Visit note: customer who equips rescue and supply teams

They want a four-wheeled, remotely driven electric cargo carrier, so that nobody has to carry loads over ground that is not safe to walk. They expect to sell 200 a year. Our cost ex works has to stay below €12,000, and they will not pay for expensive tooling up front.

**Load.** 200 kg on a bed with at least 1.2 m x 0.5 m clear between the sides. At each tie-down the strap pulls 700 N, inward and down at 45°.

**Transport.** It goes up loaded on a 500 kg tail-lift with a platform 1.6 m deep, and through a 1.2 m opening. The battery must come out in one piece for shipping.

**Ground.** Farm tracks, rubble, mud and rain. It has to pass over stones 150 mm high between its wheels and ford 200 mm of water. Loaded, it climbs 20° banks, for up to a minute at a time, and does at least 8 km/h on the flat.

**Duty.** Five hours on a charge, mostly at walking pace. The teams already own chargers for 51.2 V nominal, so that voltage is fixed.

**Control.** Driven by radio from 1 km away with pictures, by day and by night. It must stop when the signal is lost, or when a bystander hits a stop button on the vehicle.

**When it fails.** Without power it must stay where it is on a 20° bank. The crew must then be able to free it and push it. If the wheels stay locked, it is dragged by two towing points at either end, with a level pull of 1,450 N on each.

The teams mend things themselves with a welder and hand tools, and would like the four corners to share spares.

## Design

**A 500 mm bed between the wheels**

The wheels take the most room, so I start there. If the front wheels steer, a 580 x 170 tyre turned by 25° reaches 290 sin 25° + 85 cos 25° = 200 mm to each side of its centre. For steering inside the 1.2 m opening the wheel centre must sit 400 mm out, and only 400 mm is left between the tyres. The bed would have to go above them. I steer by skidding instead: four fixed wheels on a 910 mm track, 1,080 over the tyres, with a hull 660 wide between them.

Skidding costs torque. I budget 220 kg empty, but the pieces add up to about 249 kg, so I size for 449 kg loaded, or 1,101 N a wheel. Turning on dry concrete at a friction of 0.7 asks about 0.7 x 1,101 x 860/910 x 0.29 = 211 N m of each wheel, with a wheelbase of 860. Stretched to the 1.6 m platform, the wheelbase would be 1,020 and the torque 250 N m. The short wheelbase stays.

A 20° bank pulls with 449 x 9.81 x sin 20° = 1,506 N, or 109 N m a wheel if all share alike. They don't. With the centre of gravity at 0.5 m, the lower pair carries 0.5 + 0.5 tan 20°/0.86 = 71%, and may have to give 155 N m each.

**Eleven to one inside a wheel**

A 150 mm motor on the axle line inside the hull would push the floor down to about 210 mm, with little left above the ford. Motors higher up need four chains in the mud. So each wheel gets its own drive in its hub, and the floor stays at 240. The hub's neck is 196 across, which leaves 290 − 98 = 192 mm under it. A 480 mm tyre would leave 142 and fail on the 150 mm stones.

The motor is a bought frameless ring, 9 N m rated at 1,100 rpm and 25 N m peak at low speed. One planetary stage does the rest: a sun of 17 teeth, three planets of 85 on fixed pins and a ring of 187 that turns with the wheel. The ratio is 11. At 94% efficiency that gives 93 N m rated at 100 rpm, or 10.9 km/h, and 258 N m peak up to about 1 m/s. At peak each sun mesh carries 25/3/0.0085 = 980 N, and the tooth root sees about 980/(18 x 0.30) = 181 MPa, against about 430 that case-hardened 16MnCr5 takes, or 300 in the planets, whose teeth bend both ways.

The brake sits on the rotor, where 18 N m holds 198 N m at the wheel. It is closed by springs, so a dead vehicle stays put. A socket on the front end takes 24 V from outside and opens all four.

Wheel loads bypass the gears. The drum runs on a 150 mm bearing near the hull and a 60 mm one on the carrier's nose, 94.5 mm apart. The tyre's middle lies just outside the nose bearing, which therefore carries the whole wheel load and a little more: 1,171 N standing, and 771 x 290/94.5 = 2,366 N more in a skid turn. Its rating is 11.4 kN.

Housing, shell and cover are sand-cast in A356 and turned all over. At 800 of each a year the customer's no to expensive tooling rules out three die-casting tools, and turning the shell from solid would waste most of a 284 mm bar. The stator is bonded into the fixed housing, which passes its heat to the hull. Rim, tyre, bearings, lip seals and brakes are catalogue goods.

**Hull and bed**

An aluminium hull would save weight, but the tail-lift doesn't need it and the teams can weld steel. Belly, slopes and ends are one folded sheet of 3 mm S235, closed by two flat side plates. Laser and press brake need no tools of their own, which also serves the price.

Each drive hangs outside the wall with up to 1,101 x 0.125 + 771 x 0.29 = 361 N m. A 6 mm doubler makes the wall 9 mm thick there, and cross tubes tie left to right. Five M10 screws hold the drive from inside. The sixth place lies only 11 mm above the floor and gets a dowel.

The deck is three aluminium hatches on foam gaskets, light enough to lift off. Three tubes stiffen the middle one in case all 200 kg stands on it. Spread evenly, that is 667 x 420/8 = 35 N m on a rib with a section modulus of 1,944 mm³, or 18 MPa. Side frames of 20 mm tube with 2 mm fender panels bolt to the hull, so a bent one can be changed.

**Power and wiring**

Sixteen LiFePO4 cells of 60 Ah give 51.2 V and 3.07 kWh. They sit in a closed pack, 484 x 350 over its ears, which lifts out by two handles through a 556 x 380 opening. The four controllers draw at most 4 x 60 A and the converter 5 A, under a 250 A fuse. The controllers bolt to the end slopes, which cool them. Power gear fills the rear bay, and board and radio sit on rubber mounts in the front one.

Motor and brake leads pass through a slot in the fixed housing, so none of them twists. Main leads and signals run along the left wall and the front controllers' feeds along the right, through grommets. A duct on each side leads an aerial cable up to an antenna under the fender, and a lead to a stop button on top of it. Both stop buttons and a watchdog relay lie in series with the contactor's coil, and the brakes close when it opens.

**Putting it together**

The hull is welded, coated and fitted with its rivet nuts. Side frames and controllers follow. The drives are built on the bench, where three pins guide the rotor before its magnets reach the stator. They are bolted on from inside and the wheels from outside. Then come panel, electronics and harness, the battery last, and finally hatches and gates. One spare drive fits any corner. All service inside the hull means unloading the bed and undoing 16 screws a hatch, which I accept for a flat, sealed deck.

**Check against the visit note**

- Bed, 1,200 x 500: met, 1,360 x 620, and still 1,300 x 566 inside the gate lugs and lashing eyes.
- 200 kg payload: to be tested. The ribs end 25 mm short of the screws, and there the 3 mm sheet works alone.
- Tie-downs, 700 N: to be tested. The eye is rated at 140 kg along its axis and about 95 kg, or 932 N, at 45°, which is enough. The top rail, its welds and the side frame's hold on the hull are still to be worked out.
- Tail-lift and opening: met, at 449 of 500 kg, 1,446 of 1,600 mm over the tow eyes and 1,080 of 1,200 mm wide. The empty mass is over my own budget.
- Battery out whole: met, 484 x 350 through 556 x 380.
- Stones, 150 mm: met, 192 mm under the hubs and 229 under the drain plugs.
- Ford: the floor is 40 mm above still water, less what the loaded tyres give; this, the hub seals and, in rain, the hatch gaskets are to be tested.
- 20° bank: the torque is there for 10 s, 258 against 155 N m, or 177 with a rolling resistance of 5%. That is 1.9 times the rated 93, with 3.6 times the heat in the windings, so a minute of it, hot, is to be worked out and tested.
- Speed, 8 km/h: met by the gearing, 10.9 km/h.
- Five hours: to be tested. At a rolling resistance of 5% and 1.2 m/s I expect 350 W for driving, 100 W for the open brakes and 30 W for electronics. Charged to 90%, that is 5.8 hours; soft ground will take more.
- 51.2 V: met.
- Radio at 1 km: to be tested, since the antennas hang low. A day and a thermal camera give the pictures.
- Stop on signal loss or button: provided, to be tested. Each fender has a button, and the two are wired in series. With one alone, a bystander on the other side would have to go round a moving carrier to stop it.
- Holding without power: met on paper, 198 against 155 N m. Pushing needs a 24 V source and is to be tested. Once freed on that bank, the carrier is pulled downhill with 1,506 N, so it needs a portable 24 V battery, not in the model yet, that opens the brakes only while a button on its lead is held down. The lead must be 5 m long, to reach from the front socket well past the tail, so that whoever holds it can always stand uphill. The four brakes take 4 x 25 = 100 W, or 4.2 A, so a battery of 5 Ah holds them open for about an hour.
- Towing, 1,450 N an eye: met for a straight pull on both eyes. Pulled at 45°, an M12 eye is rated at 240 kg, or 2,354 N. One eye alone is not enough.
- Shared spares: met for drives. A spare wheel fits every corner too, but on two of them its tread points the other way.
- Mending: met for the hull and side frames, which are weldable steel, and for a drive, which comes off whole once its leads and five screws are undone.
- €12,000: not costed, which must be done before release. Folded sheet, sand castings, bought rims and four equal drives serve it.
- Tooling: patterns for three castings and a mould for the cable seal, still to be priced.

There are no springs, so the tyres take every jolt. What rubble then does to the bearings and drive mounts has to be worked out, and tested by driving over it with a full load.

design.py (build123d, millimetres) builds the pieces and their assembly, and ends with product, the parts list, where each made piece names the folder of its shop programs. Its other words: bodies: what moves as one, the first standing still; joins: how the copies of a body hold; joints: a tree, each at 0 in the pose drawn; couples: gears, screws, belts and cables; rolls: how it runs on the floor; cables: drawn only; order: each copy with the way it comes from, and how far; show: about six seconds of the product at work; along: threaded on before the wire is fixed; carries: the load of its use; yearly: how many are made in a year; spec: the ratings, loads, sizes and flows of such a product; drives: what moves each axis; tools: tool points with their payload. Part 1 of 4:

FILE: design.py
"""Four-wheel electric cargo carrier: a welded hull with a bolted-on cargo basket, on four geared hub drives.

x runs across the vehicle, y forward and z up. The tail is at -y.
"""

from math import acos, atan2, cos, degrees, pi, radians, sin, tan

from build123d import *


BASE = (Align.CENTER, Align.CENTER, Align.MIN)
BELOW = (Align.CENTER, Align.CENTER, Align.MAX)
SIDES = (1, -1)
CLEAR = {3: 3.4, 4: 4.5, 5: 5.5, 6: 6.6, 8: 9, 10: 11, 12: 13.5}  # ISO 273, medium
PITCH = {3: 0.5, 4: 0.7, 5: 0.8, 6: 1, 8: 1.25, 10: 1.5, 12: 1.75}  # ISO 261, coarse
CORE = {3: 2.5, 4: 3.3, 5: 4.2, 6: 5, 8: 6.8, 10: 8.5, 12: 10.2}  # tap drills
SLIP = 0.05  # play of a spigot or a bonded seat
EASY = 0.02  # play of a bearing ring that stands still under its load
TIGHT, FIRM = 0.03, 0.015  # interference of a large and of a small bearing's seat

# ---- Axes
WHEELBASE = 860
TRACK = 910
TYRE_D = 580
AXLE_Y, AXLE_Z = WHEELBASE / 2, TYRE_D / 2

# ---- Hull
HULL_W, HULL_L = 660, 1388
HULL_T = 3
BELLY_Z, KNEE_Z, SIDE_Z = 240, 380, 470
SLOPE = 45
FRAME_Z = 446  # underside of the deck frame
WALL_X, END_Y = HULL_W / 2, HULL_L / 2
INNER_X, FLOOR_Z = WALL_X - HULL_T, BELLY_Z + HULL_T
BELLY_Y = END_Y - (KNEE_Z - BELLY_Z) / tan(radians(SLOPE))
DOUBLER_W, DOUBLER_T, DOUBLER_TOP_W, DOUBLER_KNEE = 180, 6, 60, 40  # it narrows from this height above the axle
BULKHEAD_Y, BULKHEAD_T = 230, 2
MEMBER, MEMBER_WALL, MEMBER_R = 30, 2, 4  # cross members
BELLY_MEMBER_Y = 500
WELD_NUT_PILOT, WELD_NUT_HOLE, WELD_NUT_H = 12.5, 12.6, 8  # DIN 929 M10, under the belly so that the floor drains dry
STUD_D = 6  # self-clinching studs in the belly
VENT_D = 4  # lets the air out of a tube that is welded shut
GROMMET_HOLE, AERIAL_HOLE = 40, 12
LOW_WAY, HIGH_WAY = (277, 282), (297, 391)  # cable ways in the bulkheads, x and z
MAIN_Z, PLUS_X, MINUS_X = 337, -255, -206  # the main leads' ways
WAYS = [(s * x, z) for s in SIDES for x, z in (LOW_WAY, HIGH_WAY)] + [(PLUS_X, MAIN_Z), (MINUS_X, MAIN_Z)]
SLOPE_BOLTS = [(15, -24), (205, -24), (15, -161), (235, -161)]  # from the middle of the knee: across, up the slope
TOW_EYE = (300, -23)
TOW_THREAD, TOW_SHANK = 12, 20.5  # DIN 580 M12, for a level pull that lies in its ring's plane and 45 degrees off its axis
TOW_PLATE, TOW_PLATE_EDGE = (2 * (INNER_X - TOW_EYE[0]), 50, 12), 1.5 * TOW_THREAD  # carries an eye's pull into slope and side plate
HOLDERS = [(s * LOW_WAY[0], y) for s in SIDES for y in (-170, 160, 330)]  # for the signal cables
DRAINS = [(-45, -530), (45, 530), (262, 0), (250, -440), (250, 440)]  # one between each two bulkheads or cross members

# ---- Deck
HATCH_PITCH, HATCH_W, HATCH_L, HATCH_T = 460, 616, 458, 3  # the joints between the hatches
WINDOW_W, WINDOW_L, WINDOW_R = 556, 380, 20
HATCH_SCREWS = [(135 * k, s * 210) for k in range(-2, 3) for s in SIDES] + [(s * 293, 120 * k) for s in SIDES for k in (-1, 0, 1)]
RIVET_NUT_HOLE, RIVET_NUT_HEAD, RIVET_NUT_HEAD_T, RIVET_NUT_L = 9, 13, 4, 23
GASKET_W, GASKET_T, GASKET_R, GASKET_HOLE = HATCH_W - 4, 6, 5, 14  # foam, squeezed by a third down to the rivet nuts' heads
RIB_W, RIB_H, RIB_WALL, RIB_L, RIB_XS = 40, 25, 2, 370, (-135, 0, 135)  # under the middle hatch, in line with its screws
BEARER = (520, 20, 6)  # a loaded end hatch settles on this strip on the cross member
CUP_D, CUP_L, CUP_XS = 40, 20, (-200, 200)  # finger cups in the middle hatch
FRAME_TOP = FRAME_Z + HULL_T
HATCH_Z = FRAME_TOP + RIVET_NUT_HEAD_T
LIP_W, LIP_Z, LIP_R, LIP_BACK, NOTCH_R = 650, 424, 4, 11, 9

# ---- Basket
BASKET_L = 1400
TUBE, TUBE_WALL, TUBE_R = 20, 1.5, 2.5
RAIL_TOP = 685
BASKET_Y, RAIL_X = BASKET_L / 2, WALL_X - TUBE / 2
RAIL_ZS = (SIDE_Z + TUBE / 2, RAIL_TOP - TUBE / 2)
GATE_SHIM = 1  # takes up the weldments' scatter at each end of a gate
POST_L, GATE_L = RAIL_TOP - SIDE_Z - 2 * TUBE, HULL_W - 2 * TUBE - 2 * GATE_SHIM
GATE_Y = BASKET_Y - TUBE / 2
POST_YS = (-GATE_Y, -AXLE_Y, 0, AXLE_Y, GATE_Y)
UPRIGHT_X = RAIL_X / 3
GATE_BOLT_Y, LUG_L, LUG_T = 665, 30, 3
PANEL_T, PANEL_FOOT_Z, FLARE_Z = 2, 450, 642
FLARE, FLARE_L = 20, 174  # the fender rises at this angle, for this length
BRIM, BRIM_L, BRIM_CUT = 30, 42, 48  # then falls to its edge, whose ends are cut back
PANEL_BOLT_Z, PANEL_BOLT_YS = 462, (-682, -500, -250, 250, 500, 682)
GATE_SLEEVE_D, SLEEVE_WALL, SLEEVE_PLAY = 10, 1.5, 0.2  # keeps a bolt from crushing the rail
LASHING_SLEEVE_D, LASHING_SLEEVE_WALL = 18, 4.5  # holds an eye clear of the panel, with its ring in the line of the strap
STAY_T, STAY_LEG, STAY_ROOT = 3, 5, 9
LASHING_X, LASHING_Y = WALL_X - TUBE - LASHING_SLEEVE_D / 2, 400
DUCT_D, DUCT_WALL, DUCT_Y, DUCT_FOOT_Z = 20, 1.5, -80, 435
DUCT_X = WALL_X + PANEL_T + DUCT_D / 2
DUCT_TOP_Z = FLARE_Z + 1
ANTENNA_UP, ANTENNA_BOLT_PITCH = 28, 30  # along the fender from its root
ANTENNA_W, ANTENNA_H, ANTENNA_FOOT, ANTENNA_FROM = 50, 15, 3, 12  # it hangs under the fender, with a clear view to its side
AERIAL_Z, COAX_D, COAX_DROP, DUCT_HOLE, DUCT_HOLE_Z = 404, 3, 9, 6, 639.5  # RG316
STOP_AT, STOP_W, STOP_H, STOP_TRAVEL = (120, 170), 68, 53, 5  # on top of each fender, up from its root and forward of the duct, 0.77 m above the floor
STOP_SCREWS = [(sx * 25, sy * 25) for sx in SIDES for sy in SIDES]
STOP_LEAD_UP, STOP_LEAD_H, STOP_LEAD_HOLE, STOP_LEAD_Z, GLAND_L = 11, 15, 10, 420, 14  # its lead goes down the duct

# ---- Wheel: rim 5.5J x 13 (ETRTO), tyre 6.5/80-13
BEAD_D, RIM_FLANGE_D, RIM_W, RIM_LIP, WELL_D, RIM_T = 329.4, 365, 140, 12, 294, 2.5
WELL_FROM, WELL_TO, WELL_WALLS = -47, 36, (3.5, 10)  # from the tyre's middle, outward; the J contour leaves bead seats of 20 and more
TYRE_W, CROWN_D, SHOULDER_D, TYRE_WALL, BEAD_GRIP = 170, 542, 504, 7, 2
LUGS, LUG_TOP_W, LUG_FOOT_W = 16, 17, 36
LUG_ROWS = [(-3, 6, TYRE_D - 0.2), (37, -1, TYRE_D - 5), (80, -6, TYRE_D - 24)]  # across the tread: place, angle, diameter
LUG_PHASE = {(1, -1): 5, (1, 1): 0, (-1, 1): 0, (-1, -1): 9}
WHEEL_STUDS, WHEEL_PCD, WHEEL_RING_T = 16, 260, 5
WHEEL_PLAY, WELD_GAP = 1, 0.2  # the ring's play round the drum, and its gap in the rim
VALVE_D, VALVE_Z = 11.3, 15  # TR413
TYRE_Z = TRACK / 2 - WALL_X

# ---- Hub drive. Its z runs outward from the hull's side and its y upward
MODULE, PRESSURE_ANGLE, BACKLASH = 1, 20, 0.06
SUN_TEETH, PLANET_TEETH, PLANETS = 17, 85, 3
RING_TEETH = SUN_TEETH + 2 * PLANET_TEETH
RATIO = RING_TEETH / SUN_TEETH
PLANET_R = MODULE * (SUN_TEETH + PLANET_TEETH) / 2
GEAR_Z, GEAR_W = 86, 18
MAIN_BEARING, NOSE_BEARING, SEAL = (150, 176, 13), (60, 78, 10), (150, 170, 12)  # bore, outside, width
ROTOR_BEARING, PILOT_BEARING, PLANET_BEARING = (17, 35, 10), (12, 28, 8), (15, 35, 11)  # 6003, 6001, 6202
BORE_CLIP_D, BORE_CLIP_W, BORE_CLIP_T = 37, 1.6, 1.5  # DIN 472 35 x 1.5
SHAFT_CLIP_D, SHAFT_CLIP_W, SHAFT_CLIP_T = 15.2, 1.1, 1  # DIN 471 16 x 1
CORD, GROOVE_W, GROOVE_DEPTH, FACE_RING_D, SPIGOT_RING_D = 2, 2.7, 1.6, 88, 190  # O-rings
STATOR_D, STATOR_BORE, STATOR_L, STATOR_Z, WINDING_H, WINDING_RIM = 150, 116, 25, 43, 7.5, 3
MAGNET_D, MAGNET_BORE, MAGNET_L, MAGNET_Z = 114.8, 98, 29, 41
BRAKE_D, BRAKE_L, BRAKE_Z, BRAKE_PCD, BRAKE_SQUARE, BRAKE_LEAD_Z = 100, 19, 18, 91, 12, 26
MOUNT_D, MOUNT_L, MOUNT_PCD, MOUNT_SCREWS = 40, 8, 72, 5
DOWEL_D, DOWEL_L, DOWEL_SINK, DOWEL_PLAY = 8, 20, 12, 0.3  # clocks the drive, in the place too near the floor for a screw
GUIDE_D, GUIDE_L, GUIDE_SINK, GUIDE_PLAY = 6, 45, 13, 0.2  # three pins lead the rotor in from 5 before its magnets reach the stator
REAM_STOCK, REAM_RUN_OUT = 0.2, 2
WIRE_D, WIRE_PITCH, WIRE_Y, WIRE_SLOT_L, WIRE_SLOT_W, CABLE_SEAL_T = 4, 8, 61, 42, 10, 8
SEAL_FLANGE_W, SEAL_FLANGE_T, RECESS_W, RECESS_DEPTH = 3.5, 2.5, 4, 2  # the cable seal's flange is squeezed by 20% against the hull
LAND_D, WEAR_D, WEAR_Z, WEAR_L = 149.25, 149.8, 1, 16  # the lip seal runs on a stainless sleeve
END_SHIM, SHOULDER_BORE = (60, 66, 0.9), 72  # behind the nose bearing's sliding ring; chosen from 0.6 to 1.2, to leave the drum 0.1 of end play
WIRE_XS = [k * WIRE_PITCH for k in range(-2, 3)]  # brake, U, V, W, Hall sensors
BASE_T, HOUSING_D, HOUSING_L, NECK_BORE, MAIN_BEARING_Z = 20, 174, 80, 140, 18
CAGE_PCD, CAGE_SPREAD, CAGE_TAP, BRAKE_TAP = 162, 18, 17, 8
CAGE_ANGLES = [(k + 0.5) * 360 / PLANETS + s * CAGE_SPREAD for k in range(PLANETS) for s in (-1, 1)]
SHIELD_Z, SHIELD_TOP, BOSS_D, BOSS_Z, ROTOR_BEARING_Z = 77, 85, 48, 56, 60
HUB_WEB, HUB_BORE, HUB_HOLES, HUB_HOLE_D, HUB_HOLE_PCD = 14, 90, 6, 18, 60
HUB_SEAT, HUB_PRESS = 16, 0.06  # the fit alone carries 70 N m when hot, nearly three times the motor's peak
KEY_W, KEY_L, KEY_SHAFT, KEY_HUB = 5, 12, 3, 2.3  # DIN 6885 A
TIP_D, TIP_L, TIP_CONE = 11.8, 3, 3  # the shaft's tip finds the brake's disc ahead of the square
SHAFT_Z, SQUARE_L, SQUARE_R, SPACER_D, COLLAR_D, COLLAR_L, RUN_OUT_D = 21, 17, 1, 22, 21, 4, 14
PIN_D, PIN_COLLAR_D, PIN_PRESS, PLANET_BEARING_Z = 12, 20, 0.03, 89
PLANET_HOLES, PLANET_HOLE_D, PLANET_HOLE_PCD = 6, 14, 60
CARRIER_D, CARRIER_Z, CARRIER_TOP, CARRIER_BORE, POCKET_D, CAGE_SINK = 178, 105, 113, 70, 91, 6.5
NOSE_BEARING_Z = CARRIER_TOP + 1
NOSE_TOP = NOSE_BEARING_Z + NOSE_BEARING[2]
SHELL_D, SHELL_BORE, SHELL_Z = 196, 182, 4
FLANGE_D, FLANGE_Z = 284, 70
DRUM_D, DRUM_RIM, DRUM_TOP = 216, 114, 120
RING_Z, RING_TOP, SPIGOT_D, SPIGOT_L, DRUM_PCD, DRUM_SCREWS = 80, 110, 194, 5, 205, 12
CAP_D, CAP_Z, CAP_T, CAP_PCD, CAP_SCREWS = 140, 126, 4, 120, 6
CAP_TAP = 7.5  # blind, since the screws stand outside the O-ring

# Turned contours as (diameter, z) or (diameter, z, chamfer), from the hull outward
HOUSING_OUT = [(MOUNT_D, -MOUNT_L, 1), (MOUNT_D, 0), (LAND_D, 0, WEAR_Z), (LAND_D, WEAR_Z + WEAR_L), (MAIN_BEARING[0] - EASY, MAIN_BEARING_Z),
               (MAIN_BEARING[0] - EASY, MAIN_BEARING_Z + MAIN_BEARING[2]), (158, MAIN_BEARING_Z + MAIN_BEARING[2]), (158, 33), (HOUSING_D, 41), (HOUSING_D, HOUSING_L, 0.5)]
HOUSING_IN = [(0, BRAKE_Z), (BRAKE_D + 2 * SLIP, BRAKE_Z), (BRAKE_D + 2 * SLIP, BASE_T, 0.5), (NECK_BORE, BASE_T), (NECK_BORE, 33),
              (146, 36), (146, STATOR_Z), (STATOR_D + SLIP, STATOR_Z), (STATOR_D + SLIP, HOUSING_L, 0.5)]
SHIELD_OUT = [(BOSS_D, BOSS_Z, 1), (BOSS_D, SHIELD_Z, 3), (STATOR_D, SHIELD_Z, 0.5), (STATOR_D, HOUSING_L), (HOUSING_D, HOUSING_L), (HOUSING_D, SHIELD_TOP, 0.5)]
SHIELD_IN = [(ROTOR_BEARING[1] - FIRM, BOSS_Z, 0.5), (ROTOR_BEARING[1] - FIRM, ROTOR_BEARING_Z + ROTOR_BEARING[2]), (30, ROTOR_BEARING_Z + ROTOR_BEARING[2]), (30, SHIELD_TOP)]
HUB_OUT = [(MAGNET_BORE - SLIP, MAGNET_Z, 0.5), (MAGNET_BORE - SLIP, MAGNET_Z + MAGNET_L), (104, MAGNET_Z + MAGNET_L), (104, MAGNET_Z + MAGNET_L + 3, 0.5)]
HUB_IN = [(HUB_SEAT, MAGNET_Z), (HUB_SEAT, MAGNET_Z + HUB_WEB, 0.5), (HUB_BORE, MAGNET_Z + HUB_WEB), (HUB_BORE, MAGNET_Z + MAGNET_L + 3, 0.5)]
SPACER_OUT = [(SPACER_D, MAGNET_Z + HUB_WEB, 0.3), (SPACER_D, ROTOR_BEARING_Z, 0.3)]
SPACER_IN = [(ROTOR_BEARING[0] + 0.2, MAGNET_Z + HUB_WEB), (ROTOR_BEARING[0] + 0.2, ROTOR_BEARING_Z, 0.3)]
COLLAR_Z = ROTOR_BEARING_Z + ROTOR_BEARING[2]
SUN_Z, SUN_TOP, SUN_TIP_D = GEAR_Z - 0.5, GEAR_Z + GEAR_W + 0.5, MODULE * (SUN_TEETH + 2)
LEAD_D, SHAFT_D, SEAT_D = HUB_SEAT - 0.1, HUB_SEAT + HUB_PRESS, ROTOR_BEARING[0] + 0.012  # the hub slides up to its seat; the bearing's seat is m5
SEAT_Z = MAGNET_Z + HUB_WEB + 2
PILOT_D, PLANET_BORE = PILOT_BEARING[0] - EASY / 2, PLANET_BEARING[1] - FIRM  # the shaft floats in its second bearing; a planet grips its own
SHAFT_OUT = [(TIP_D, SHAFT_Z, 1), (TIP_D, SHAFT_Z + TIP_L), (LEAD_D, SHAFT_Z + TIP_L + TIP_CONE), (LEAD_D, MAGNET_Z - SHAFT_CLIP_W), (SHAFT_D, MAGNET_Z),
             (SHAFT_D, SEAT_Z - 1.5), (SEAT_D, SEAT_Z), (SEAT_D, COLLAR_Z), (COLLAR_D, COLLAR_Z), (COLLAR_D, COLLAR_Z + COLLAR_L),
             (RUN_OUT_D, COLLAR_Z + COLLAR_L), (RUN_OUT_D, SUN_Z), (SUN_TIP_D, SUN_Z), (SUN_TIP_D, SUN_TOP),
             (PILOT_D, SUN_TOP), (PILOT_D, CARRIER_TOP + 1, 0.8)]
PLANET_SEAT_TOP, PIN_SEAT_D = PLANET_BEARING_Z + PLANET_BEARING[2], PLANET_BEARING[0] + 0.008  # k5
PIN_OUT = [(PIN_D + PIN_PRESS, SHIELD_Z + 0.5, 0.5), (PIN_D + PIN_PRESS, SHIELD_TOP), (PIN_COLLAR_D, SHIELD_TOP), (PIN_COLLAR_D, PLANET_BEARING_Z),
           (PIN_SEAT_D, PLANET_BEARING_Z), (PIN_SEAT_D, PLANET_SEAT_TOP - 0.5, 0.5), (PIN_D - 0.03, PLANET_SEAT_TOP - 0.5), (PIN_D - 0.03, CARRIER_TOP - 1, 1)]
PLANET_OUT = [(MODULE * (PLANET_TEETH + 2), GEAR_Z), (MODULE * (PLANET_TEETH + 2), GEAR_Z + GEAR_W)]
PLANET_IN = [(30, GEAR_Z), (30, PLANET_BEARING_Z), (PLANET_BORE, PLANET_BEARING_Z), (PLANET_BORE, GEAR_Z + GEAR_W, 0.5)]
CARRIER_OUT = [(CARRIER_D, SHIELD_TOP, 0.5), (CARRIER_D, CARRIER_TOP, 0.5), (NOSE_BEARING[0] - EASY, CARRIER_TOP), (NOSE_BEARING[0] - EASY, NOSE_TOP, 0.8)]
CARRIER_IN = [(CARRIER_BORE, SHIELD_TOP), (CARRIER_BORE, CARRIER_Z), (PILOT_BEARING[1] - FIRM, CARRIER_Z, 0.5), (PILOT_BEARING[1] - FIRM, CARRIER_TOP),
              (24, CARRIER_TOP), (24, NOSE_TOP)]
SHELL_OUT = [(SHELL_D, SHELL_Z, 3), (SHELL_D, FLANGE_Z, 1.5), (FLANGE_D, FLANGE_Z, 1), (FLANGE_D, RING_Z, 1),
             (SPIGOT_D - SLIP, RING_Z), (SPIGOT_D - SLIP, RING_Z + SPIGOT_L, 0.3)]
SHELL_IN = [(SEAL[1], SHELL_Z, 0.8), (SEAL[1], MAIN_BEARING_Z), (MAIN_BEARING[1] - TIGHT, MAIN_BEARING_Z), (MAIN_BEARING[1] - TIGHT, 32), (SHELL_BORE, 37), (SHELL_BORE, RING_Z + SPIGOT_L, 0.5)]
RING_TIP_D = MODULE * (RING_TEETH - 1.6)  # shortened, so that the tips clear the planets' roots
RING_OUT = [(DRUM_D, RING_Z), (DRUM_D, RING_TOP)]
RING_IN = [(SPIGOT_D, RING_Z, 0.8), (SPIGOT_D, GEAR_Z), (RING_TIP_D, GEAR_Z), (RING_TIP_D, GEAR_Z + GEAR_W), (SPIGOT_D, GEAR_Z + GEAR_W), (SPIGOT_D, RING_TOP, 0.8)]
COVER_OUT = [(SPIGOT_D - SLIP, RING_TOP - SPIGOT_L, 0.3), (SPIGOT_D - SLIP, RING_TOP), (DRUM_D, RING_TOP), (DRUM_D, DRUM_RIM, 0.5),
             (SPIGOT_D, DRUM_RIM), (SHELL_BORE, DRUM_TOP), (CAP_D + 8, DRUM_TOP), (CAP_D, CAP_Z)]
COVER_IN = [(SHELL_BORE, RING_TOP - SPIGOT_L, 0.5), (SHELL_BORE, NOSE_BEARING_Z), (NOSE_BEARING[1] - TIGHT, NOSE_BEARING_Z, 0.5),
            (NOSE_BEARING[1] - TIGHT, NOSE_TOP), (SHOULDER_BORE, NOSE_TOP), (SHOULDER_BORE, CAP_Z, 0.5)]
CAP_FOOT = NOSE_TOP + 0.5
CAP_OUT = [(SHOULDER_BORE - 2 * SLIP, CAP_FOOT, 0.3), (SHOULDER_BORE - 2 * SLIP, CAP_Z), (CAP_D, CAP_Z), (CAP_D, CAP_Z + CAP_T, 1)]
CAP_IN = [(END_SHIM[1], CAP_FOOT), (END_SHIM[1], CAP_Z), (0, CAP_Z)]
SHELL_GROOVE_Z, COVER_GROOVE_Z = RING_Z + 1, RING_TOP - 1 - GROOVE_W

# ---- Battery: a closed pack that lifts out through the middle hatch. Places are from the floor under the middle of its cells
PACK_X = 48
CELL_T, CELL_W, CELL_H, CELLS_IN_ROW, POLE_PITCH, POLE_D, POLE_H = 40, 148, 130, 8, 108, 16, 4
LINER_T, PAD_R, ROW_GAP, LINER_NOTCH = 1, 2, 10, 36  # polycarbonate parts every can from the next and from the case
WALL_PAD, PAD_GAP = (140, 116, 6), 4  # foam at each end of a row, squeezed by a third, gives as the cells swell
LINK_W, LINK_T, LINK_BOW = 20, 3, 5  # copper foils, 60 mm2
CELL_PITCH, ROW_Y = CELL_T + LINER_T, (CELL_W + ROW_GAP) / 2
ROW_L = CELLS_IN_ROW * CELL_PITCH + LINER_T
CELL_XS = [(k - (CELLS_IN_ROW - 1) / 2) * CELL_PITCH for k in range(CELLS_IN_ROW)]
TRAY_T, TRAY_H, TRAY_Y, TRAY_EDGE, TRAY_LAND = 2, 155, ROW_Y + CELL_W / 2 + LINER_T + 0.5, 175, 5
CASE_FROM, CASE_TO, CASE_WALL = -230, 192, 3  # the end walls' outer faces
TRAY_X, TRAY_L = (CASE_FROM + CASE_TO) / 2, CASE_TO - CASE_FROM + 2 * TRAY_LAND
CELL_Z = TRAY_T + LINER_T
POLE_Z = CELL_Z + CELL_H + POLE_H
ROW_LINER_Z = 2 * TRAY_T
ROW_LINER_H = TRAY_H - LINER_T - ROW_LINER_Z  # it stands up between the links as a barrier, and the lid holds the cells down by it
SEPARATOR, TRAY_LINER, POLE_COVER = (CELL_W - 2, CELL_H - 2), (ROW_L, 2 * TRAY_Y - 6), (CASE_TO - CASE_FROM - 10, 2 * TRAY_Y - 1)
PLATE_T, PLATE_Z, PLATE_H, PLATE_X, PLATE_TAP = 8, 5, 124, ROW_L / 2 + PAD_GAP, 12
PLATE_SCREW_ZS, ROD_ZS, ROD_L = (22, 67, 112), (32, 102), 360
PLATE_SCREWS = [(s * (PLATE_X + PLATE_T / 2), z) for s in SIDES for z in PLATE_SCREW_ZS]
EAR_W, EAR_L, EAR_Y, EAR_HOLE = 30, 26, 75, 14
EARS = [(TRAY_X + sx * (TRAY_L / 2 + EAR_HOLE), sy * EAR_Y) for sx in SIDES for sy in SIDES]
PACK_STUDS = [(PACK_X + x, y) for x, y in EARS]
CASE_SCREWS = [(TRAY_X + k * 195, s * 167) for k in (-1, 0, 1) for s in SIDES]

# On the unit plate and the end walls, as seen from the left: x runs toward the tail and y upward
STUD_Z, LOW_LEAD_Z = MAIN_Z - FLOOR_Z, 291
BMS_AT, BMS_SIZE, BMS_EAR, BMS_SENSE_H = (62, 62), (136, 100, 22), 75, 6
UNIT_STUDS, POST_H = (ROW_Y - POLE_PITCH / 2, 76), 12  # the manager's B- and P-, and mirrored the fuse's two studs
MAIN_FUSE_AT, MAIN_FUSE_SIZE, MAIN_FUSE_EAR = (-sum(UNIT_STUDS) / 2, STUD_Z), (76, 36), 26
PACK_SCREWS = [(BMS_AT[0] + s * BMS_EAR, BMS_AT[1]) for s in SIDES] + [(MAIN_FUSE_AT[0], STUD_Z + s * MAIN_FUSE_EAR) for s in SIDES]
POWER_SOCKETS, POWER_SOCKET_D, SOCKET_STUD = [(-117, STUD_Z), (117, STUD_Z)], 24, (8, 13)  # plus and minus
SIGNAL_SOCKET, SIGNAL_SOCKET_D, SOCKET_L = (-35, LOW_LEAD_Z - FLOOR_Z), 16, 14
PLUG_TAIL, SIGNAL_PLUG_L = 45, 45
HANDLE_PITCH, HANDLE_Z, HANDLE_H, HANDLE_D = 88, 132, 30, 10
HANDLE_SCREWS = [(s * HANDLE_PITCH / 2, HANDLE_Z) for s in SIDES]

# ---- Motor controllers on the slopes
SPREADER_FROM, SPREADER_TO, SPREADER_T = (3, -175), (250, -12), 8
CONTROLLER_AT, CONTROLLER_SIZE, CONTROLLER_FOOT = (120, -95), (170, 100, 45), 5
CONTROLLER_SCREWS = [(sx * 93, sy * 35) for sx in SIDES for sy in SIDES]
MOTOR_POSTS = [(25 * k, -35) for k in range(-2, 3)]
PLUS_POST, MINUS_POST, BUS_PORTS, TERMINAL_H = (0, 5), (-15, 5), [(-50, 5), (50, 5)], 6

# ---- Power panel in the rear bay; places are x, y on the vehicle
POWER_AT, POWER_SIZE, POWER_LIFT = (0, -338), (548, 128, 12), 10
POWER_Z = FLOOR_Z + POWER_LIFT + POWER_SIZE[2]
POWER_STUDS = [(s * x, y) for s in SIDES for x, y in ((190, -388), (258, -290))]
FOOT_T = 5  # feet of the units on the panel
CONTACTOR_D, CONTACTOR_H, CONTACTOR_POLES, CONTACTOR_EARS = 60, 66, 15, 39
CONTACTOR_AT = (PLUS_X + CONTACTOR_POLES, -350)
FUSES_AT, FUSES_EARS, FUSE_POSTS = (-75, -350), 99, (-75, -45, -15, 15, 45, 75)  # supply, four controllers, chopper
BAR_AT, BAR_EARS, BAR_POSTS = (-80, -295), 142, (-126, -95, -25, 5, 35, 65, 95, 125)  # supply, charging, four controllers, chopper, converter
CHARGE_FUSE_AT, AUX_AT, AUX_EARS, AUX_POSTS = (-135, -388), (-45, -388), 32, (-12, 12)  # fuses of the charging lead and of the converter
BLOCK_H = 20
CONVERTER_AT, CONVERTER_SIZE, CONVERTER_EARS, CONVERTER_POSTS = (150, -335), (120, 74, 32), 69, [(-45, -20), (-45, 20)]
POWER_SCREWS = ([(CONTACTOR_AT[0], CONTACTOR_AT[1] + s * CONTACTOR_EARS) for s in SIDES]
                + [(x + s * ears, y) for (x, y), ears in ((FUSES_AT, FUSES_EARS), (BAR_AT, BAR_EARS), (CHARGE_FUSE_AT, AUX_EARS), (AUX_AT, AUX_EARS),
                                                                (CONVERTER_AT, CONVERTER_EARS)) for s in SIDES])
CHOPPER_AT, CHOPPER_SIZE, CHOPPER_EARS, CHOPPER_POSTS = (0, -455), (260, 50, 45), 140, (0, 15)  # on the belly, which takes its heat
CHOPPER_STUDS = [(CHOPPER_AT[0] + s * CHOPPER_EARS, CHOPPER_AT[1]) for s in SIDES]

# ---- Electronics box in the front bay; places are from the middle of its underside
BOX_Y, BOX_W, BOX_L, BOX_H, BOX_T, BOX_FLANGE, LID_SKIRT = 340, 324, 110, 48, 2, 24, 18
BUFFER_D, BUFFER_H, BUFFER_TAP = 20, 20, 6  # both tapped holes are closed, so stud and screw end short of their depth
PAD_WASHER = (6.4, 12, 1.6)  # ISO 7089 M6
BOX_Z = FLOOR_Z + BUFFER_H
BUFFERS = [(sx * 148, sy * 40) for sx in SIDES for sy in SIDES]
BUFFER_STUDS = [(x, BOX_Y + y) for x, y in BUFFERS]
LID_SCREWS = [(sx * 175, sy * 35) for sx in SIDES for sy in SIDES]
BOARD_AT, BOARD_SIZE, BOARD_R, STANDOFF_H = (-50, 13), (180, 80, 1.6), 3, 10
BOARD_HOLES, BOARD_HOLE_D = [(-60, 17), (0, 17), (60, 17), (-84, -34), (84, -34)], 3.2
PLUGS = {"coil": (-72, 2), "battery": (-51, 4), "rear bus": (-25, 4), "left stop": (-4, 2), "front bus": (17, 4), "right stop": (38, 2), "supply": (54, 2), "radio": (75, 4)}  # x, poles
PLUG_PITCH, PLUG_PIN_Y, PLUG_OUT, PLUG_H = 5.08, 30, 14, 12
RADIO_AT, RADIO_SIZE, RADIO_SCREWS = (90, 0), (80, 96, 26), [(0, -35), (0, 35)]
RADIO_PORTS, RADIO_AERIALS, PORT_L = (-28, 5, 25), (-15, 20), 7

# ---- Fittings on the left side and the front end; y, z or x, z on the vehicle
ISOLATOR_AT, ISOLATOR_D, ISOLATOR_L, ISOLATOR_POLES = (-20, MAIN_Z), 40, 60, 11  # turned only while the vehicle stands
CHARGE_AT, CHARGE_D, CHARGE_L, CHARGE_POLES = (-50, LOW_LEAD_Z), 30, 28, 6
BREATHER_AT, BREATHER_D, BREATHER_PITCH = (100, 320), 12, 1.5
CAMERA_X, CAMERA_Z, CAMERA_D, CAMERA_L = 30, 407, 16, 40
RELEASE_X, RELEASE_L = -240, 22  # 24 V from outside opens the brakes here, for pushing or towing
PANEL_PLAY = 0.5  # of a fitting in its coated hole
NIB_W, NIB_H, NIB_L = 3, 1.5, 2.5  # keeps a fitting that is turned by hand from turning in its hole, as in IEC 60947-5-1
FITTINGS = [(ISOLATOR_AT, ISOLATOR_D, True), (CHARGE_AT, CHARGE_D, True), (BREATHER_AT, BREATHER_D, False)]  # place, diameter, nib

# ---- Frames that pieces are placed in
CORNERS = {"rear right": (1, -1), "front right": (1, 1), "front left": (-1, 1), "rear left": (-1, -1)}
DRIVES = [Plane((sx * WALL_X, sy * AXLE_Y, AXLE_Z), (0, sx, 0), (sx, 0, 0)).location for sx, sy in CORNERS.values()]
SLOPES = {s: Plane((0, s * END_Y, KNEE_Z), (s, 0, 0), (0, -s * sin(radians(SLOPE)), cos(radians(SLOPE)))).location for s in SIDES}  # z points into the hull
FENDERS = {s: Plane((s * (WALL_X + PANEL_T / 2), DUCT_Y, FLARE_Z), (s * cos(radians(FLARE)), 0, sin(radians(FLARE))), (-s * sin(radians(FLARE)), 0, cos(radians(FLARE)))).location for s in SIDES}
CONTROLLERS = [SLOPES[sy] * Pos(sx * sy * CONTROLLER_AT[0], CONTROLLER_AT[1], HULL_T + SPREADER_T) for sx, sy in CORNERS.values()]
PACK = Pos(PACK_X, 0, FLOOR_Z)
UNIT_FACE, PLUG_FACE, BACK_FACE = (PACK * Plane((x, 0, 0), (0, s, 0), (s, 0, 0)).location for x, s in ((-PLATE_X - PLATE_T, -1), (CASE_FROM, -1), (CASE_TO, 1)))
BOX = Pos(0, BOX_Y, BOX_Z)
BOARD = BOX * Pos(*BOARD_AT, STANDOFF_H)
FLIP = Rot(180, 0, 0)


def polar(radius, angle):
    return radius * cos(radians(angle)), radius * sin(radians(angle))


def bolt_circle(diameter, count, start=0):
    return [polar(diameter / 2, start + k * 360 / count) for k in range(count)]


*MOUNT_HOLES, DOWEL_AT = bolt_circle(MOUNT_PCD, MOUNT_SCREWS + 1, -30)
BRAKE_HOLES = bolt_circle(BRAKE_PCD, 3, 60)
GUIDES = bolt_circle(CAGE_PCD, PLANETS, 60)
CAGE_HOLES = [polar(CAGE_PCD / 2, a) for a in CAGE_ANGLES]
PLANET_AXES = bolt_circle(2 * PLANET_R, PLANETS)
DRUM_HOLES = bolt_circle(DRUM_PCD, DRUM_SCREWS, 15)
CAP_HOLES = bolt_circle(CAP_PCD, CAP_SCREWS, 30)
WHEEL_HOLES = bolt_circle(WHEEL_PCD, WHEEL_STUDS)
STOP_HOLES = [(STOP_AT[0] + x, STOP_AT[1] + y) for x, y in STOP_SCREWS]


# ---------------------------------------------------------------- Sketches

def folded(points, thickness, plane=Plane.XZ, radius=None):
    """The section of a folded sheet along its middle line; the inside radius is one thickness unless it is given."""
    with BuildSketch(plane) as section:
        with BuildLine():
            FilletPolyline(*points, radius=(radius or thickness) + thickness / 2)
        trace(line_width=thickness)
    return section.sketch


def contour(points, bore=False):
    """A turned contour as (diameter, z), with its chamfers worked in."""
    face = 1000 if bore else -1000
    line = [Vector(face, points[0][1]), *[Vector(p[0] / 2, p[1]) for p in points], Vector(face, points[-1][1])]
    out = []
    for point, before, corner, after in zip(points, line, line[1:], line[2:]):
        out += [corner + (other - corner).normalized() * point[2] for other in (before, after)] if len(point) > 2 else [corner]
    return [(2 * p.X, p.Y) for p in out]


def half_section(outside, inside=None):
    """What is revolved to give a turned piece."""
    outer, inner = contour(outside), contour(inside, True) if inside else []
    if not inner or inner[0][0] == 0:
        inner.insert(0, (0, outer[0][1]))
    if inner[-1][0] == 0:
        inner.append((0, outer[-1][1]))
    with BuildSketch(Plane.XZ) as section:
        Polygon(*[(d / 2, z) for d, z in outer + inner[::-1]], align=None)
    return section.sketch


def band(inner_d, outer_d, z, width):
    """The half section of a plain ring or groove."""
    return half_section([(outer_d, z), (outer_d, z + width)], [(inner_d, z), (inner_d, z + width)])


def flank(teeth, root_d, tip_d, thinning):
    """One involute flank as (radius, angle from the tooth's middle), from root to tip."""
    pitch_r, alpha = MODULE * teeth / 2, radians(PRESSURE_ANGLE)
    base_r = pitch_r * cos(alpha)
    half = (pi * MODULE / 2 - thinning) / (2 * pitch_r) + tan(alpha) - alpha
    start = max(base_r, root_d / 2)
    radii = [root_d / 2] * (start > root_d / 2) + [start, (start + tip_d / 2) / 2, tip_d / 2]
    return [(r, degrees(half - tan(a := acos(min(base_r / r, 1))) + a)) for r in radii]


def toothed(teeth, root_d, tip_d, thinning, z):
    """A spur gear's outline, with a tooth on +x."""
    side, step = flank(teeth, root_d, tip_d, thinning), 360 / teeth
    with BuildLine() as tooth:
        for way in (-1, 1):
            points = [polar(r, way * a) for r, a in side]
            ThreePointArc(*points[-3:])
            if len(points) > 3:
                Line(*points[:2])
        CenterArc((0, 0), tip_d / 2, -side[-1][1], 2 * side[-1][1])
        CenterArc((0, 0), root_d / 2, side[0][1], step - 2 * side[0][1])
    return Face(Wire([edge.rotate(Axis.Z, k * step) for k in range(teeth) for edge in tooth.edges()])).translate((0, 0, z))


def square_tube(size, wall, radius):
    with BuildSketch() as section:
        RectangleRounded(size, size, radius)
        RectangleRounded(size - 2 * wall, size - 2 * wall, radius - wall, mode=Mode.SUBTRACT)
    return section.sketch


def drive_cutouts(*centres):
    """Spigot hole, screw holes, dowel hole and wire slot for a hub drive, in a plate that is drawn upright."""
    with BuildSketch() as holes:
        with Locations(*centres):
            Circle((MOUNT_D + PANEL_PLAY) / 2)
            with Locations(*MOUNT_HOLES):
                Circle(CLEAR[10] / 2)
            with Locations(DOWEL_AT):
                Circle((DOWEL_D + DOWEL_PLAY) / 2)
            with Locations((0, WIRE_Y)):
                SlotOverall(WIRE_SLOT_L, WIRE_SLOT_W)
    return holes.sketch


# ---------------------------------------------------------------- Hull

def make_tub():
    """Belly, slopes and end faces in one sheet; the origin is the middle of its underside."""
    inset = HULL_T / 2 * tan(radians(SLOPE / 2))
    half = [(BELLY_Y - inset, HULL_T / 2), (END_Y - HULL_T / 2, KNEE_Z - BELLY_Z + inset), (END_Y - HULL_T / 2, FRAME_Z - BELLY_Z)]
    with BuildPart() as tub:
        extrude(folded([(-y, z) for y, z in half[::-1]] + half, HULL_T, Plane.YZ), INNER_X, both=True)
        for slope in SLOPES.values():
            with Locations(Pos(0, 0, -BELLY_Z) * slope):
                with Locations(*[(s * x, y) for s in SIDES for x, y in SLOPE_BOLTS]):
                    Cylinder(CLEAR[6] / 2, HULL_T, align=BASE, mode=Mode.SUBTRACT)
                with Locations(*[(s * TOW_EYE[0], TOW_EYE[1]) for s in SIDES]):
                    Cylinder(CLEAR[TOW_THREAD] / 2, HULL_T, align=BASE, mode=Mode.SUBTRACT)
        with Locations(*DRAINS):
            Cylinder(WELD_NUT_HOLE / 2, HULL_T, align=BASE, mode=Mode.SUBTRACT)
        with Locations(*PACK_STUDS, *CHOPPER_STUDS, *POWER_STUDS, *BUFFER_STUDS, *HOLDERS):
            Cylinder(STUD_D / 2, HULL_T, align=BASE, mode=Mode.SUBTRACT)
        with Locations(*[Location((x, END_Y, CAMERA_Z - BELLY_Z), (90, 0, 0)) for x in (CAMERA_X, -CAMERA_X, RELEASE_X)]):
            Cylinder((CAMERA_D + PANEL_PLAY) / 2, HULL_T, align=BASE, mode=Mode.SUBTRACT)
    return tub.part


def side_plate(lead_zs, fittings=()):
    """Drawn as seen from the right: x is the vehicle's y, and y its height."""
    with BuildPart() as plate:
        with BuildSketch() as outline:
            half = [(BELLY_Y, BELLY_Z), (END_Y, KNEE_Z), (END_Y, SIDE_Z)]
            Polygon(*half, *[(-y, z) for y, z in half[::-1]], align=None)
            fillet(outline.vertices().sort_by(Axis.Y)[:4], 2 * HULL_T)
            add(drive_cutouts((AXLE_Y, AXLE_Z), (-AXLE_Y, AXLE_Z)), mode=Mode.SUBTRACT)
            with Locations(*[(y, PANEL_BOLT_Z) for y in PANEL_BOLT_YS]):
                Circle(CLEAR[6] / 2, mode=Mode.SUBTRACT)
            with Locations(*[(DUCT_Y, z) for z in lead_zs]):
                Circle(AERIAL_HOLE / 2, mode=Mode.SUBTRACT)
            for at, d, nib in fittings:
                with Locations(at):
                    Circle((d + PANEL_PLAY) / 2, mode=Mode.SUBTRACT)
                    if nib:
                        Rectangle(NIB_W + PANEL_PLAY, (d + PANEL_PLAY) / 2 + NIB_H, align=(Align.CENTER, Align.MIN), mode=Mode.SUBTRACT)
        extrude(amount=HULL_T)
    return plate.part


def make_right_side_plate():
    return side_plate([AERIAL_Z, STOP_LEAD_Z])


def make_left_side_plate():
    return side_plate([AERIAL_Z, STOP_LEAD_Z], FITTINGS)


def make_doubler():
    with BuildPart() as doubler:
        with BuildSketch():
            half = [(DOUBLER_W / 2, FLOOR_Z - AXLE_Z), (DOUBLER_W / 2, DOUBLER_KNEE), (DOUBLER_TOP_W / 2, FRAME_Z - AXLE_Z)]
            Polygon(*half, *[(-x, y) for x, y in half[::-1]], align=None)
            add(drive_cutouts((0, 0)), mode=Mode.SUBTRACT)
        extrude(amount=DOUBLER_T)
    return doubler.part


def make_tow_plate():
    """The origin is its tapped hole."""
    with BuildPart() as plate:
        with BuildSketch():
            with Locations((0, TOW_PLATE_EDGE)):
                RectangleRounded(*TOW_PLATE[:2], 3, align=(Align.CENTER, Align.MAX))
        extrude(amount=TOW_PLATE[2])
        Hole(TOW_THREAD / 2)
    return plate.part


def make_bulkhead():
    with BuildPart() as bulkhead:
        with BuildSketch():
            Rectangle(2 * INNER_X, FRAME_Z - FLOOR_Z, align=(Align.CENTER, Align.MIN))
            with Locations(*[(x, z - FLOOR_Z) for x, z in WAYS]):
                Circle(GROMMET_HOLE / 2, mode=Mode.SUBTRACT)
        extrude(amount=BULKHEAD_T)
    return bulkhead.part


MEMBER_L = 2 * (INNER_X - DOUBLER_T)


def make_cross_member():
    with BuildPart() as member:
        extrude(square_tube(MEMBER, MEMBER_WALL, MEMBER_R), MEMBER_L / 2, both=True)
        with Locations(Plane.YZ):
            Cylinder(VENT_D / 2, MEMBER, align=BASE, mode=Mode.SUBTRACT)
    return member.part


def make_deck_frame():
    with BuildPart() as frame:
        with BuildSketch():
            Rectangle(2 * INNER_X, HULL_L)
            with GridLocations(0, HATCH_PITCH, 1, 3):
                RectangleRounded(WINDOW_W, WINDOW_L, WINDOW_R, mode=Mode.SUBTRACT)
                with Locations(*HATCH_SCREWS):
                    Circle(RIVET_NUT_HOLE / 2, mode=Mode.SUBTRACT)
        extrude(amount=HULL_T)
    return frame.part


def make_hatch_gasket():
    with BuildPart() as gasket:
        with BuildSketch():
            RectangleRounded(GASKET_W, HATCH_L, GASKET_R)
            RectangleRounded(WINDOW_W, WINDOW_L, WINDOW_R, mode=Mode.SUBTRACT)
            with Locations(*HATCH_SCREWS):
                Circle(GASKET_HOLE / 2, mode=Mode.SUBTRACT)
        extrude(amount=GASKET_T)
    return gasket.part


def make_middle_hatch():
    with BuildPart() as hatch:
        with BuildSketch():
            RectangleRounded(HATCH_W, HATCH_L, 2)
            with Locations(*HATCH_SCREWS):
                Circle(CLEAR[6] / 2, mode=Mode.SUBTRACT)
            with Locations(*[(x, 0) for x in CUP_XS]):
                Circle((CUP_D + PANEL_PLAY) / 2, mode=Mode.SUBTRACT)
        extrude(amount=HATCH_T)
    return hatch.part


def make_hatch_rib():
    with BuildPart() as rib:
        with BuildSketch():
            Rectangle(RIB_W, RIB_H)
            Rectangle(RIB_W - 2 * RIB_WALL, RIB_H - 2 * RIB_WALL, mode=Mode.SUBTRACT)
        extrude(amount=RIB_L / 2, both=True)
    return rib.part


def pad(length, width, thickness):
    with BuildPart() as sheet:
        with BuildSketch():
            RectangleRounded(length, width, PAD_R)
        extrude(amount=thickness)
    return sheet.part


def make_hatch_bearer():
    return pad(*BEARER)

def make_end_hatch():
    """Its lip hangs over the hull's end, with a notch to lift it by."""
    lip_y = BASKET_Y - HATCH_PITCH - HATCH_T / 2
    with BuildPart() as hatch:
        extrude(folded([(-HATCH_L / 2, HATCH_T / 2), (lip_y, HATCH_T / 2), (lip_y, LIP_Z - HATCH_Z)], HATCH_T, Plane.YZ, LIP_R), LIP_W / 2, both=True)
        with Locations(*[(s * (LIP_W + HATCH_W) / 4, BASKET_Y - HATCH_PITCH - LIP_BACK) for s in SIDES]):  # it passes between the rails
            Box((LIP_W - HATCH_W) / 2, HATCH_L, HATCH_T, align=(Align.CENTER, Align.MAX, Align.MIN), mode=Mode.SUBTRACT)
        with Locations(*HATCH_SCREWS):
            Cylinder(CLEAR[6] / 2, HATCH_T, align=BASE, mode=Mode.SUBTRACT)
        with Locations(Location((0, lip_y, LIP_Z - HATCH_Z), (90, 0, 0))):
            Cylinder(NOTCH_R, HATCH_T, mode=Mode.SUBTRACT)
    return hatch.part


# ---------------------------------------------------------------- Basket

def side_panel(side):
    """Bed wall and fender in one sheet; the origin is the root of the fender, in the sheet's middle."""
    ridge = polar(FLARE_L, FLARE)
    edge = Vector(*ridge) + Vector(*polar(BRIM_L, -BRIM))
    with BuildPart() as panel:
        extrude(folded([(0, PANEL_FOOT_Z - FLARE_Z), (0, 0), ridge, (edge.X, edge.Y)], PANEL_T), BASKET_Y, both=True)
        with BuildSketch(Plane((edge.X, 0, edge.Y), (cos(radians(BRIM)), 0, -sin(radians(BRIM))), (sin(radians(BRIM)), 0, cos(radians(BRIM))))):
            for s in SIDES:
                Polygon(*[(0, s * BASKET_Y), (2 * PANEL_T - BRIM_L, s * BASKET_Y), (0, s * (BASKET_Y - BRIM_CUT))][::s], align=None)
        extrude(amount=PANEL_T, both=True, mode=Mode.SUBTRACT)
        with Locations(Plane.YZ):
            with Locations(*[(y, PANEL_BOLT_Z - FLARE_Z) for y in PANEL_BOLT_YS], *[(s * GATE_BOLT_Y, RAIL_ZS[0] - FLARE_Z) for s in SIDES]):
                Cylinder(CLEAR[6] / 2, PANEL_T, mode=Mode.SUBTRACT)
        with Locations(Location((0, DUCT_Y, 0), (0, -FLARE, 0))):
            with Locations(*[(ANTENNA_UP, s * ANTENNA_BOLT_PITCH / 2) for s in SIDES]):
                Cylinder(CLEAR[6] / 2, PANEL_T, mode=Mode.SUBTRACT)
            with Locations((STOP_LEAD_UP, 0)):
                Cylinder(STOP_LEAD_HOLE / 2, PANEL_T, mode=Mode.SUBTRACT)
            with Locations(*STOP_HOLES):
                Cylinder(CLEAR[4] / 2, PANEL_T, mode=Mode.SUBTRACT)
        if side < 0:
            mirror(about=Plane.YZ, mode=Mode.REPLACE)
    return panel.part


def make_right_side_panel():
    return side_panel(1)


def make_left_side_panel():
    return side_panel(-1)


def make_bottom_rail():
    with BuildPart() as rail:
        extrude(square_tube(TUBE, TUBE_WALL, TUBE_R), BASKET_Y, both=True)
        with Locations(*[Location((0, 0, s * GATE_BOLT_Y), (0, 90, 0)) for s in SIDES]):
            Cylinder((GATE_SLEEVE_D + SLEEVE_PLAY) / 2, TUBE, mode=Mode.SUBTRACT)
    return rail.part


def make_top_rail():
    return make_bottom_rail()


def rail_sleeve(d, wall):
    with BuildPart() as tube:
        revolve(band(d - 2 * wall, d, 0, TUBE), Axis.Z)
    return tube.part


def make_gate_sleeve():
    return rail_sleeve(GATE_SLEEVE_D, SLEEVE_WALL)


def make_lashing_sleeve():
    return rail_sleeve(LASHING_SLEEVE_D, LASHING_SLEEVE_WALL)


def make_gate_rail():
    with BuildPart() as rail:
        extrude(square_tube(TUBE, TUBE_WALL, TUBE_R), GATE_L / 2, both=True)
    return rail.part


POST_VENT_Z = 20 - POST_L / 2


def make_post():
    with BuildPart() as post:
        extrude(square_tube(TUBE, TUBE_WALL, TUBE_R), POST_L / 2, both=True)
        with Locations(Location((0, 0, POST_VENT_Z), (0, 90, 0))):
            Cylinder(VENT_D / 2, TUBE, align=BASE, mode=Mode.SUBTRACT)
    return post.part


def make_gate_lug():
    """The origin is its bolt hole."""
    with BuildPart() as lug:
        with BuildSketch() as outline:
            Rectangle(LUG_L, TUBE)
            fillet(outline.vertices().group_by(Axis.X)[0], 5)
            Circle(CLEAR[6] / 2, mode=Mode.SUBTRACT)
        extrude(amount=LUG_T)
    return lug.part


def make_fender_stay():
    """A fork that ties the fender's ridge to the top rail; the origin is the fender's root."""
    def on_fender(along, above):
        return tuple(Vector(*polar(along, FLARE)) + Vector(*polar(PANEL_T / 2 + above, FLARE + 90)))[:2]
    rail_x, rail_z = -PANEL_T / 2, RAIL_TOP - FLARE_Z - 1
    with BuildPart() as stay:
        with BuildSketch():
            Polygon(on_fender(4, 0), on_fender(FLARE_L - 10, 0), on_fender(FLARE_L - 10, 2), (rail_x, rail_z), (rail_x, rail_z - STAY_ROOT), (STAY_ROOT, rail_z - STAY_LEG + 1),
                    on_fender(FLARE_L - 50, STAY_LEG + 2), on_fender(FLARE_L - 50, STAY_LEG), on_fender(4, STAY_LEG), align=None)
        extrude(amount=STAY_T)
    return stay.part


def make_aerial_duct():
    with BuildPart() as duct:
        with BuildSketch():
            Circle(DUCT_D / 2)
            Circle(DUCT_D / 2 - DUCT_WALL, mode=Mode.SUBTRACT)
        extrude(amount=DUCT_TOP_Z - DUCT_FOOT_Z + DUCT_D)
        split(bisect_by=Plane((0, 0, DUCT_TOP_Z - DUCT_FOOT_Z), z_dir=(-sin(radians(FLARE)), 0, cos(radians(FLARE)))), keep=Keep.BOTTOM)
        with Locations(Plane.YZ.shift_origin((0, 0, DUCT_HOLE_Z - DUCT_FOOT_Z))):
            Cylinder(DUCT_HOLE / 2, DUCT_D, align=BASE, mode=Mode.SUBTRACT)
    return duct.part


# ---------------------------------------------------------------- Hub drive

def make_motor_housing():
    with BuildPart() as housing:
        revolve(half_section(HOUSING_OUT, HOUSING_IN), Axis.Z)
        revolve(band(FACE_RING_D, FACE_RING_D + 2 * GROOVE_W, 0, GROOVE_DEPTH), Axis.Z, mode=Mode.SUBTRACT)
        with BuildSketch():
            with Locations(*MOUNT_HOLES):
                Circle(10 / 2)
            with Locations((0, WIRE_Y)):
                SlotOverall(WIRE_SLOT_L, WIRE_SLOT_W)
        extrude(amount=BASE_T, mode=Mode.SUBTRACT)
        with BuildSketch():
            with Locations((0, WIRE_Y)):
                SlotOverall(WIRE_SLOT_L + 2 * RECESS_W, WIRE_SLOT_W + 2 * RECESS_W)
        extrude(amount=RECESS_DEPTH, mode=Mode.SUBTRACT)
        for holes, z, size, depth in ((BRAKE_HOLES, BRAKE_Z, 4, BRAKE_TAP), (CAGE_HOLES, HOUSING_L, 6, CAGE_TAP)):
            with Locations(*[(x, y, z) for x, y in holes]):
                Cylinder(size / 2, depth, align=BELOW, mode=Mode.SUBTRACT)
                Cylinder(CORE[size] / 2, depth + 3 * PITCH[size], align=BELOW, mode=Mode.SUBTRACT)
        for holes, z, d, depth, align in ((GUIDES, HOUSING_L, GUIDE_D, GUIDE_SINK, BELOW), ([DOWEL_AT], 0, DOWEL_D, DOWEL_SINK, BASE)):
            with Locations(*[(x, y, z) for x, y in holes]):
                Cylinder(d / 2, depth, align=align, mode=Mode.SUBTRACT)
                Cylinder((d - REAM_STOCK) / 2, depth + REAM_RUN_OUT, align=align, mode=Mode.SUBTRACT)
    return housing.part


def make_end_shield():
    with BuildPart() as shield:
        revolve(half_section(SHIELD_OUT, SHIELD_IN), Axis.Z)
        revolve(band(ROTOR_BEARING[0], BORE_CLIP_D, ROTOR_BEARING_Z - BORE_CLIP_W, BORE_CLIP_W), Axis.Z, mode=Mode.SUBTRACT)
        with Locations(Plane.XY.offset(SHIELD_TOP)):
            with Locations(*PLANET_AXES):
                Hole(PIN_D / 2)
            with Locations(*CAGE_HOLES):
                Hole(CLEAR[6] / 2)
            with Locations(*GUIDES):
                Hole((GUIDE_D + GUIDE_PLAY) / 2)
    return shield.part


def make_rotor_hub():
    with BuildPart() as hub:
        revolve(half_section(HUB_OUT, HUB_IN), Axis.Z)
        with BuildSketch(Plane.XY.offset(MAGNET_Z)):
            with PolarLocations(HUB_HOLE_PCD / 2, HUB_HOLES, 30):
                Circle(HUB_HOLE_D / 2)
            Rectangle(HUB_SEAT / 2 + KEY_HUB, KEY_W, align=(Align.MIN, Align.CENTER))
        extrude(amount=HUB_WEB, mode=Mode.SUBTRACT)
    return hub.part


def make_rotor_spacer():
    with BuildPart() as spacer:
        revolve(half_section(SPACER_OUT, SPACER_IN), Axis.Z)
    return spacer.part


KEY_AT = Plane((HUB_SEAT / 2 - KEY_SHAFT, 0, MAGNET_Z + HUB_WEB / 2), (0, 0, 1), (1, 0, 0))


def make_rotor_shaft():
    """The sun gear is cut on it; its square end floats in the brake's disc."""
    with BuildPart() as shaft:
        revolve(half_section(SHAFT_OUT), Axis.Z)
        revolve(band(0, COLLAR_D, SUN_Z, SUN_TOP - SUN_Z), Axis.Z, mode=Mode.SUBTRACT)
        extrude(toothed(SUN_TEETH, MODULE * (SUN_TEETH - 2.5), SUN_TIP_D, BACKLASH, SUN_Z), SUN_TOP - SUN_Z, dir=(0, 0, 1))
        revolve(band(SHAFT_CLIP_D, COLLAR_D, MAGNET_Z - SHAFT_CLIP_W, SHAFT_CLIP_W), Axis.Z, mode=Mode.SUBTRACT)
        with BuildSketch(KEY_AT):
            SlotOverall(KEY_L, KEY_W)
        extrude(amount=KEY_W, mode=Mode.SUBTRACT)
        with BuildSketch(Plane.XY.offset(SHAFT_Z)):
            Circle(COLLAR_D / 2)
            Rectangle(BRAKE_SQUARE, BRAKE_SQUARE, mode=Mode.SUBTRACT)
        flats = extrude(amount=SQUARE_L, mode=Mode.PRIVATE)
        add(flats.fillet(SQUARE_R, flats.edges().group_by(Axis.Z)[-1].filter_by(GeomType.LINE)), mode=Mode.SUBTRACT)
    return shaft.part


def make_planet_pin():
    with BuildPart() as pin:
        revolve(half_section(PIN_OUT), Axis.Z)
    return pin.part


def make_planet():
    with BuildPart() as planet:
        extrude(toothed(PLANET_TEETH, MODULE * (PLANET_TEETH - 2.5), PLANET_OUT[0][0], BACKLASH, GEAR_Z), GEAR_W, dir=(0, 0, 1))
        revolve(half_section(contour(PLANET_IN, True)), Axis.Z, mode=Mode.SUBTRACT)
        revolve(band(PLANET_BEARING[0], BORE_CLIP_D, PLANET_SEAT_TOP, BORE_CLIP_W), Axis.Z, mode=Mode.SUBTRACT)
        with BuildSketch(Plane.XY.offset(GEAR_Z)):
            with PolarLocations(PLANET_HOLE_PCD / 2, PLANET_HOLES):
                Circle(PLANET_HOLE_D / 2)
        extrude(amount=GEAR_W, mode=Mode.SUBTRACT)
    return planet.part


def make_carrier():
    """Stands on three pillars between the planets, and carries the outer wheel bearing on its nose."""
    with BuildPart() as carrier:
        revolve(half_section(CARRIER_OUT, CARRIER_IN), Axis.Z)
        with Locations(*[(x, y, CARRIER_Z) for x, y in PLANET_AXES]):
            Cylinder(POCKET_D / 2, CARRIER_Z - SHIELD_TOP, align=BELOW, mode=Mode.SUBTRACT)
            Cylinder(PIN_COLLAR_D / 2, CARRIER_Z - PLANET_SEAT_TOP, align=BELOW)
        with Locations(Plane.XY.offset(CARRIER_TOP)):
            with Locations(*PLANET_AXES):
                Hole(PIN_D / 2)
            with Locations(*CAGE_HOLES):
                CounterBoreHole(CLEAR[6] / 2, CLEAR[10] / 2, CAGE_SINK)
            with Locations(*GUIDES):
                Hole((GUIDE_D + GUIDE_PLAY) / 2)
    return carrier.part


RING_ROOT_D = MODULE * (RING_TEETH + 2.5)


def make_ring_gear():
    with BuildPart() as ring:
        revolve(half_section(RING_OUT, RING_IN), Axis.Z)
        extrude(toothed(RING_TEETH, RING_TIP_D - MODULE / 2, RING_ROOT_D, -BACKLASH, GEAR_Z), GEAR_W, dir=(0, 0, 1), mode=Mode.SUBTRACT)
        with Locations(*[(x, y, RING_TOP) for x, y in DRUM_HOLES]):
            Hole(CLEAR[5] / 2)
    return ring.part


def make_hub_shell():
    with BuildPart() as shell:
        revolve(half_section(SHELL_OUT, SHELL_IN), Axis.Z)
        revolve(band(SPIGOT_D - 2 * GROOVE_DEPTH, SPIGOT_D, SHELL_GROOVE_Z, GROOVE_W), Axis.Z, mode=Mode.SUBTRACT)
        with Locations(Plane.XY.offset(RING_Z)):
            with Locations(*DRUM_HOLES):
                Hole(5 / 2)
            with Locations(*WHEEL_HOLES):
                Hole(10 / 2)
    return shell.part


def make_hub_cover():
    with BuildPart() as cover:
        revolve(half_section(COVER_OUT, COVER_IN), Axis.Z)
        revolve(band(SPIGOT_D - 2 * GROOVE_DEPTH, SPIGOT_D, COVER_GROOVE_Z, GROOVE_W), Axis.Z, mode=Mode.SUBTRACT)
        revolve(band(FACE_RING_D, FACE_RING_D + 2 * GROOVE_W, CAP_Z - GROOVE_DEPTH, GROOVE_DEPTH), Axis.Z, mode=Mode.SUBTRACT)
        with Locations(Plane.XY.offset(CAP_Z)):
            with Locations(*DRUM_HOLES):
                Hole(CLEAR[5] / 2)
            with Locations(*CAP_HOLES):
                Hole(5 / 2, CAP_TAP)
                Hole(CORE[5] / 2, CAP_TAP + 3 * PITCH[5])
    return cover.part


def make_hub_cap():
    with BuildPart() as cap:
        revolve(half_section(CAP_OUT, CAP_IN), Axis.Z)
        with Locations(*[(x, y, CAP_Z + CAP_T) for x, y in CAP_HOLES]):
            Hole(CLEAR[5] / 2)
    return cap.part


def make_cable_seal():
    """Its flange seals the joint between housing and hull round the wire slot; its plug grips the wires."""
    with BuildPart() as seal:
        for over, height in ((2 * SEAL_FLANGE_W, SEAL_FLANGE_T), (1, CABLE_SEAL_T)):
            with BuildSketch():
                SlotOverall(WIRE_SLOT_L + over, WIRE_SLOT_W + over)
            extrude(amount=height)
        with Locations(*[(x, 0) for x in WIRE_XS]):
            Hole(WIRE_D / 2)
    return seal.part
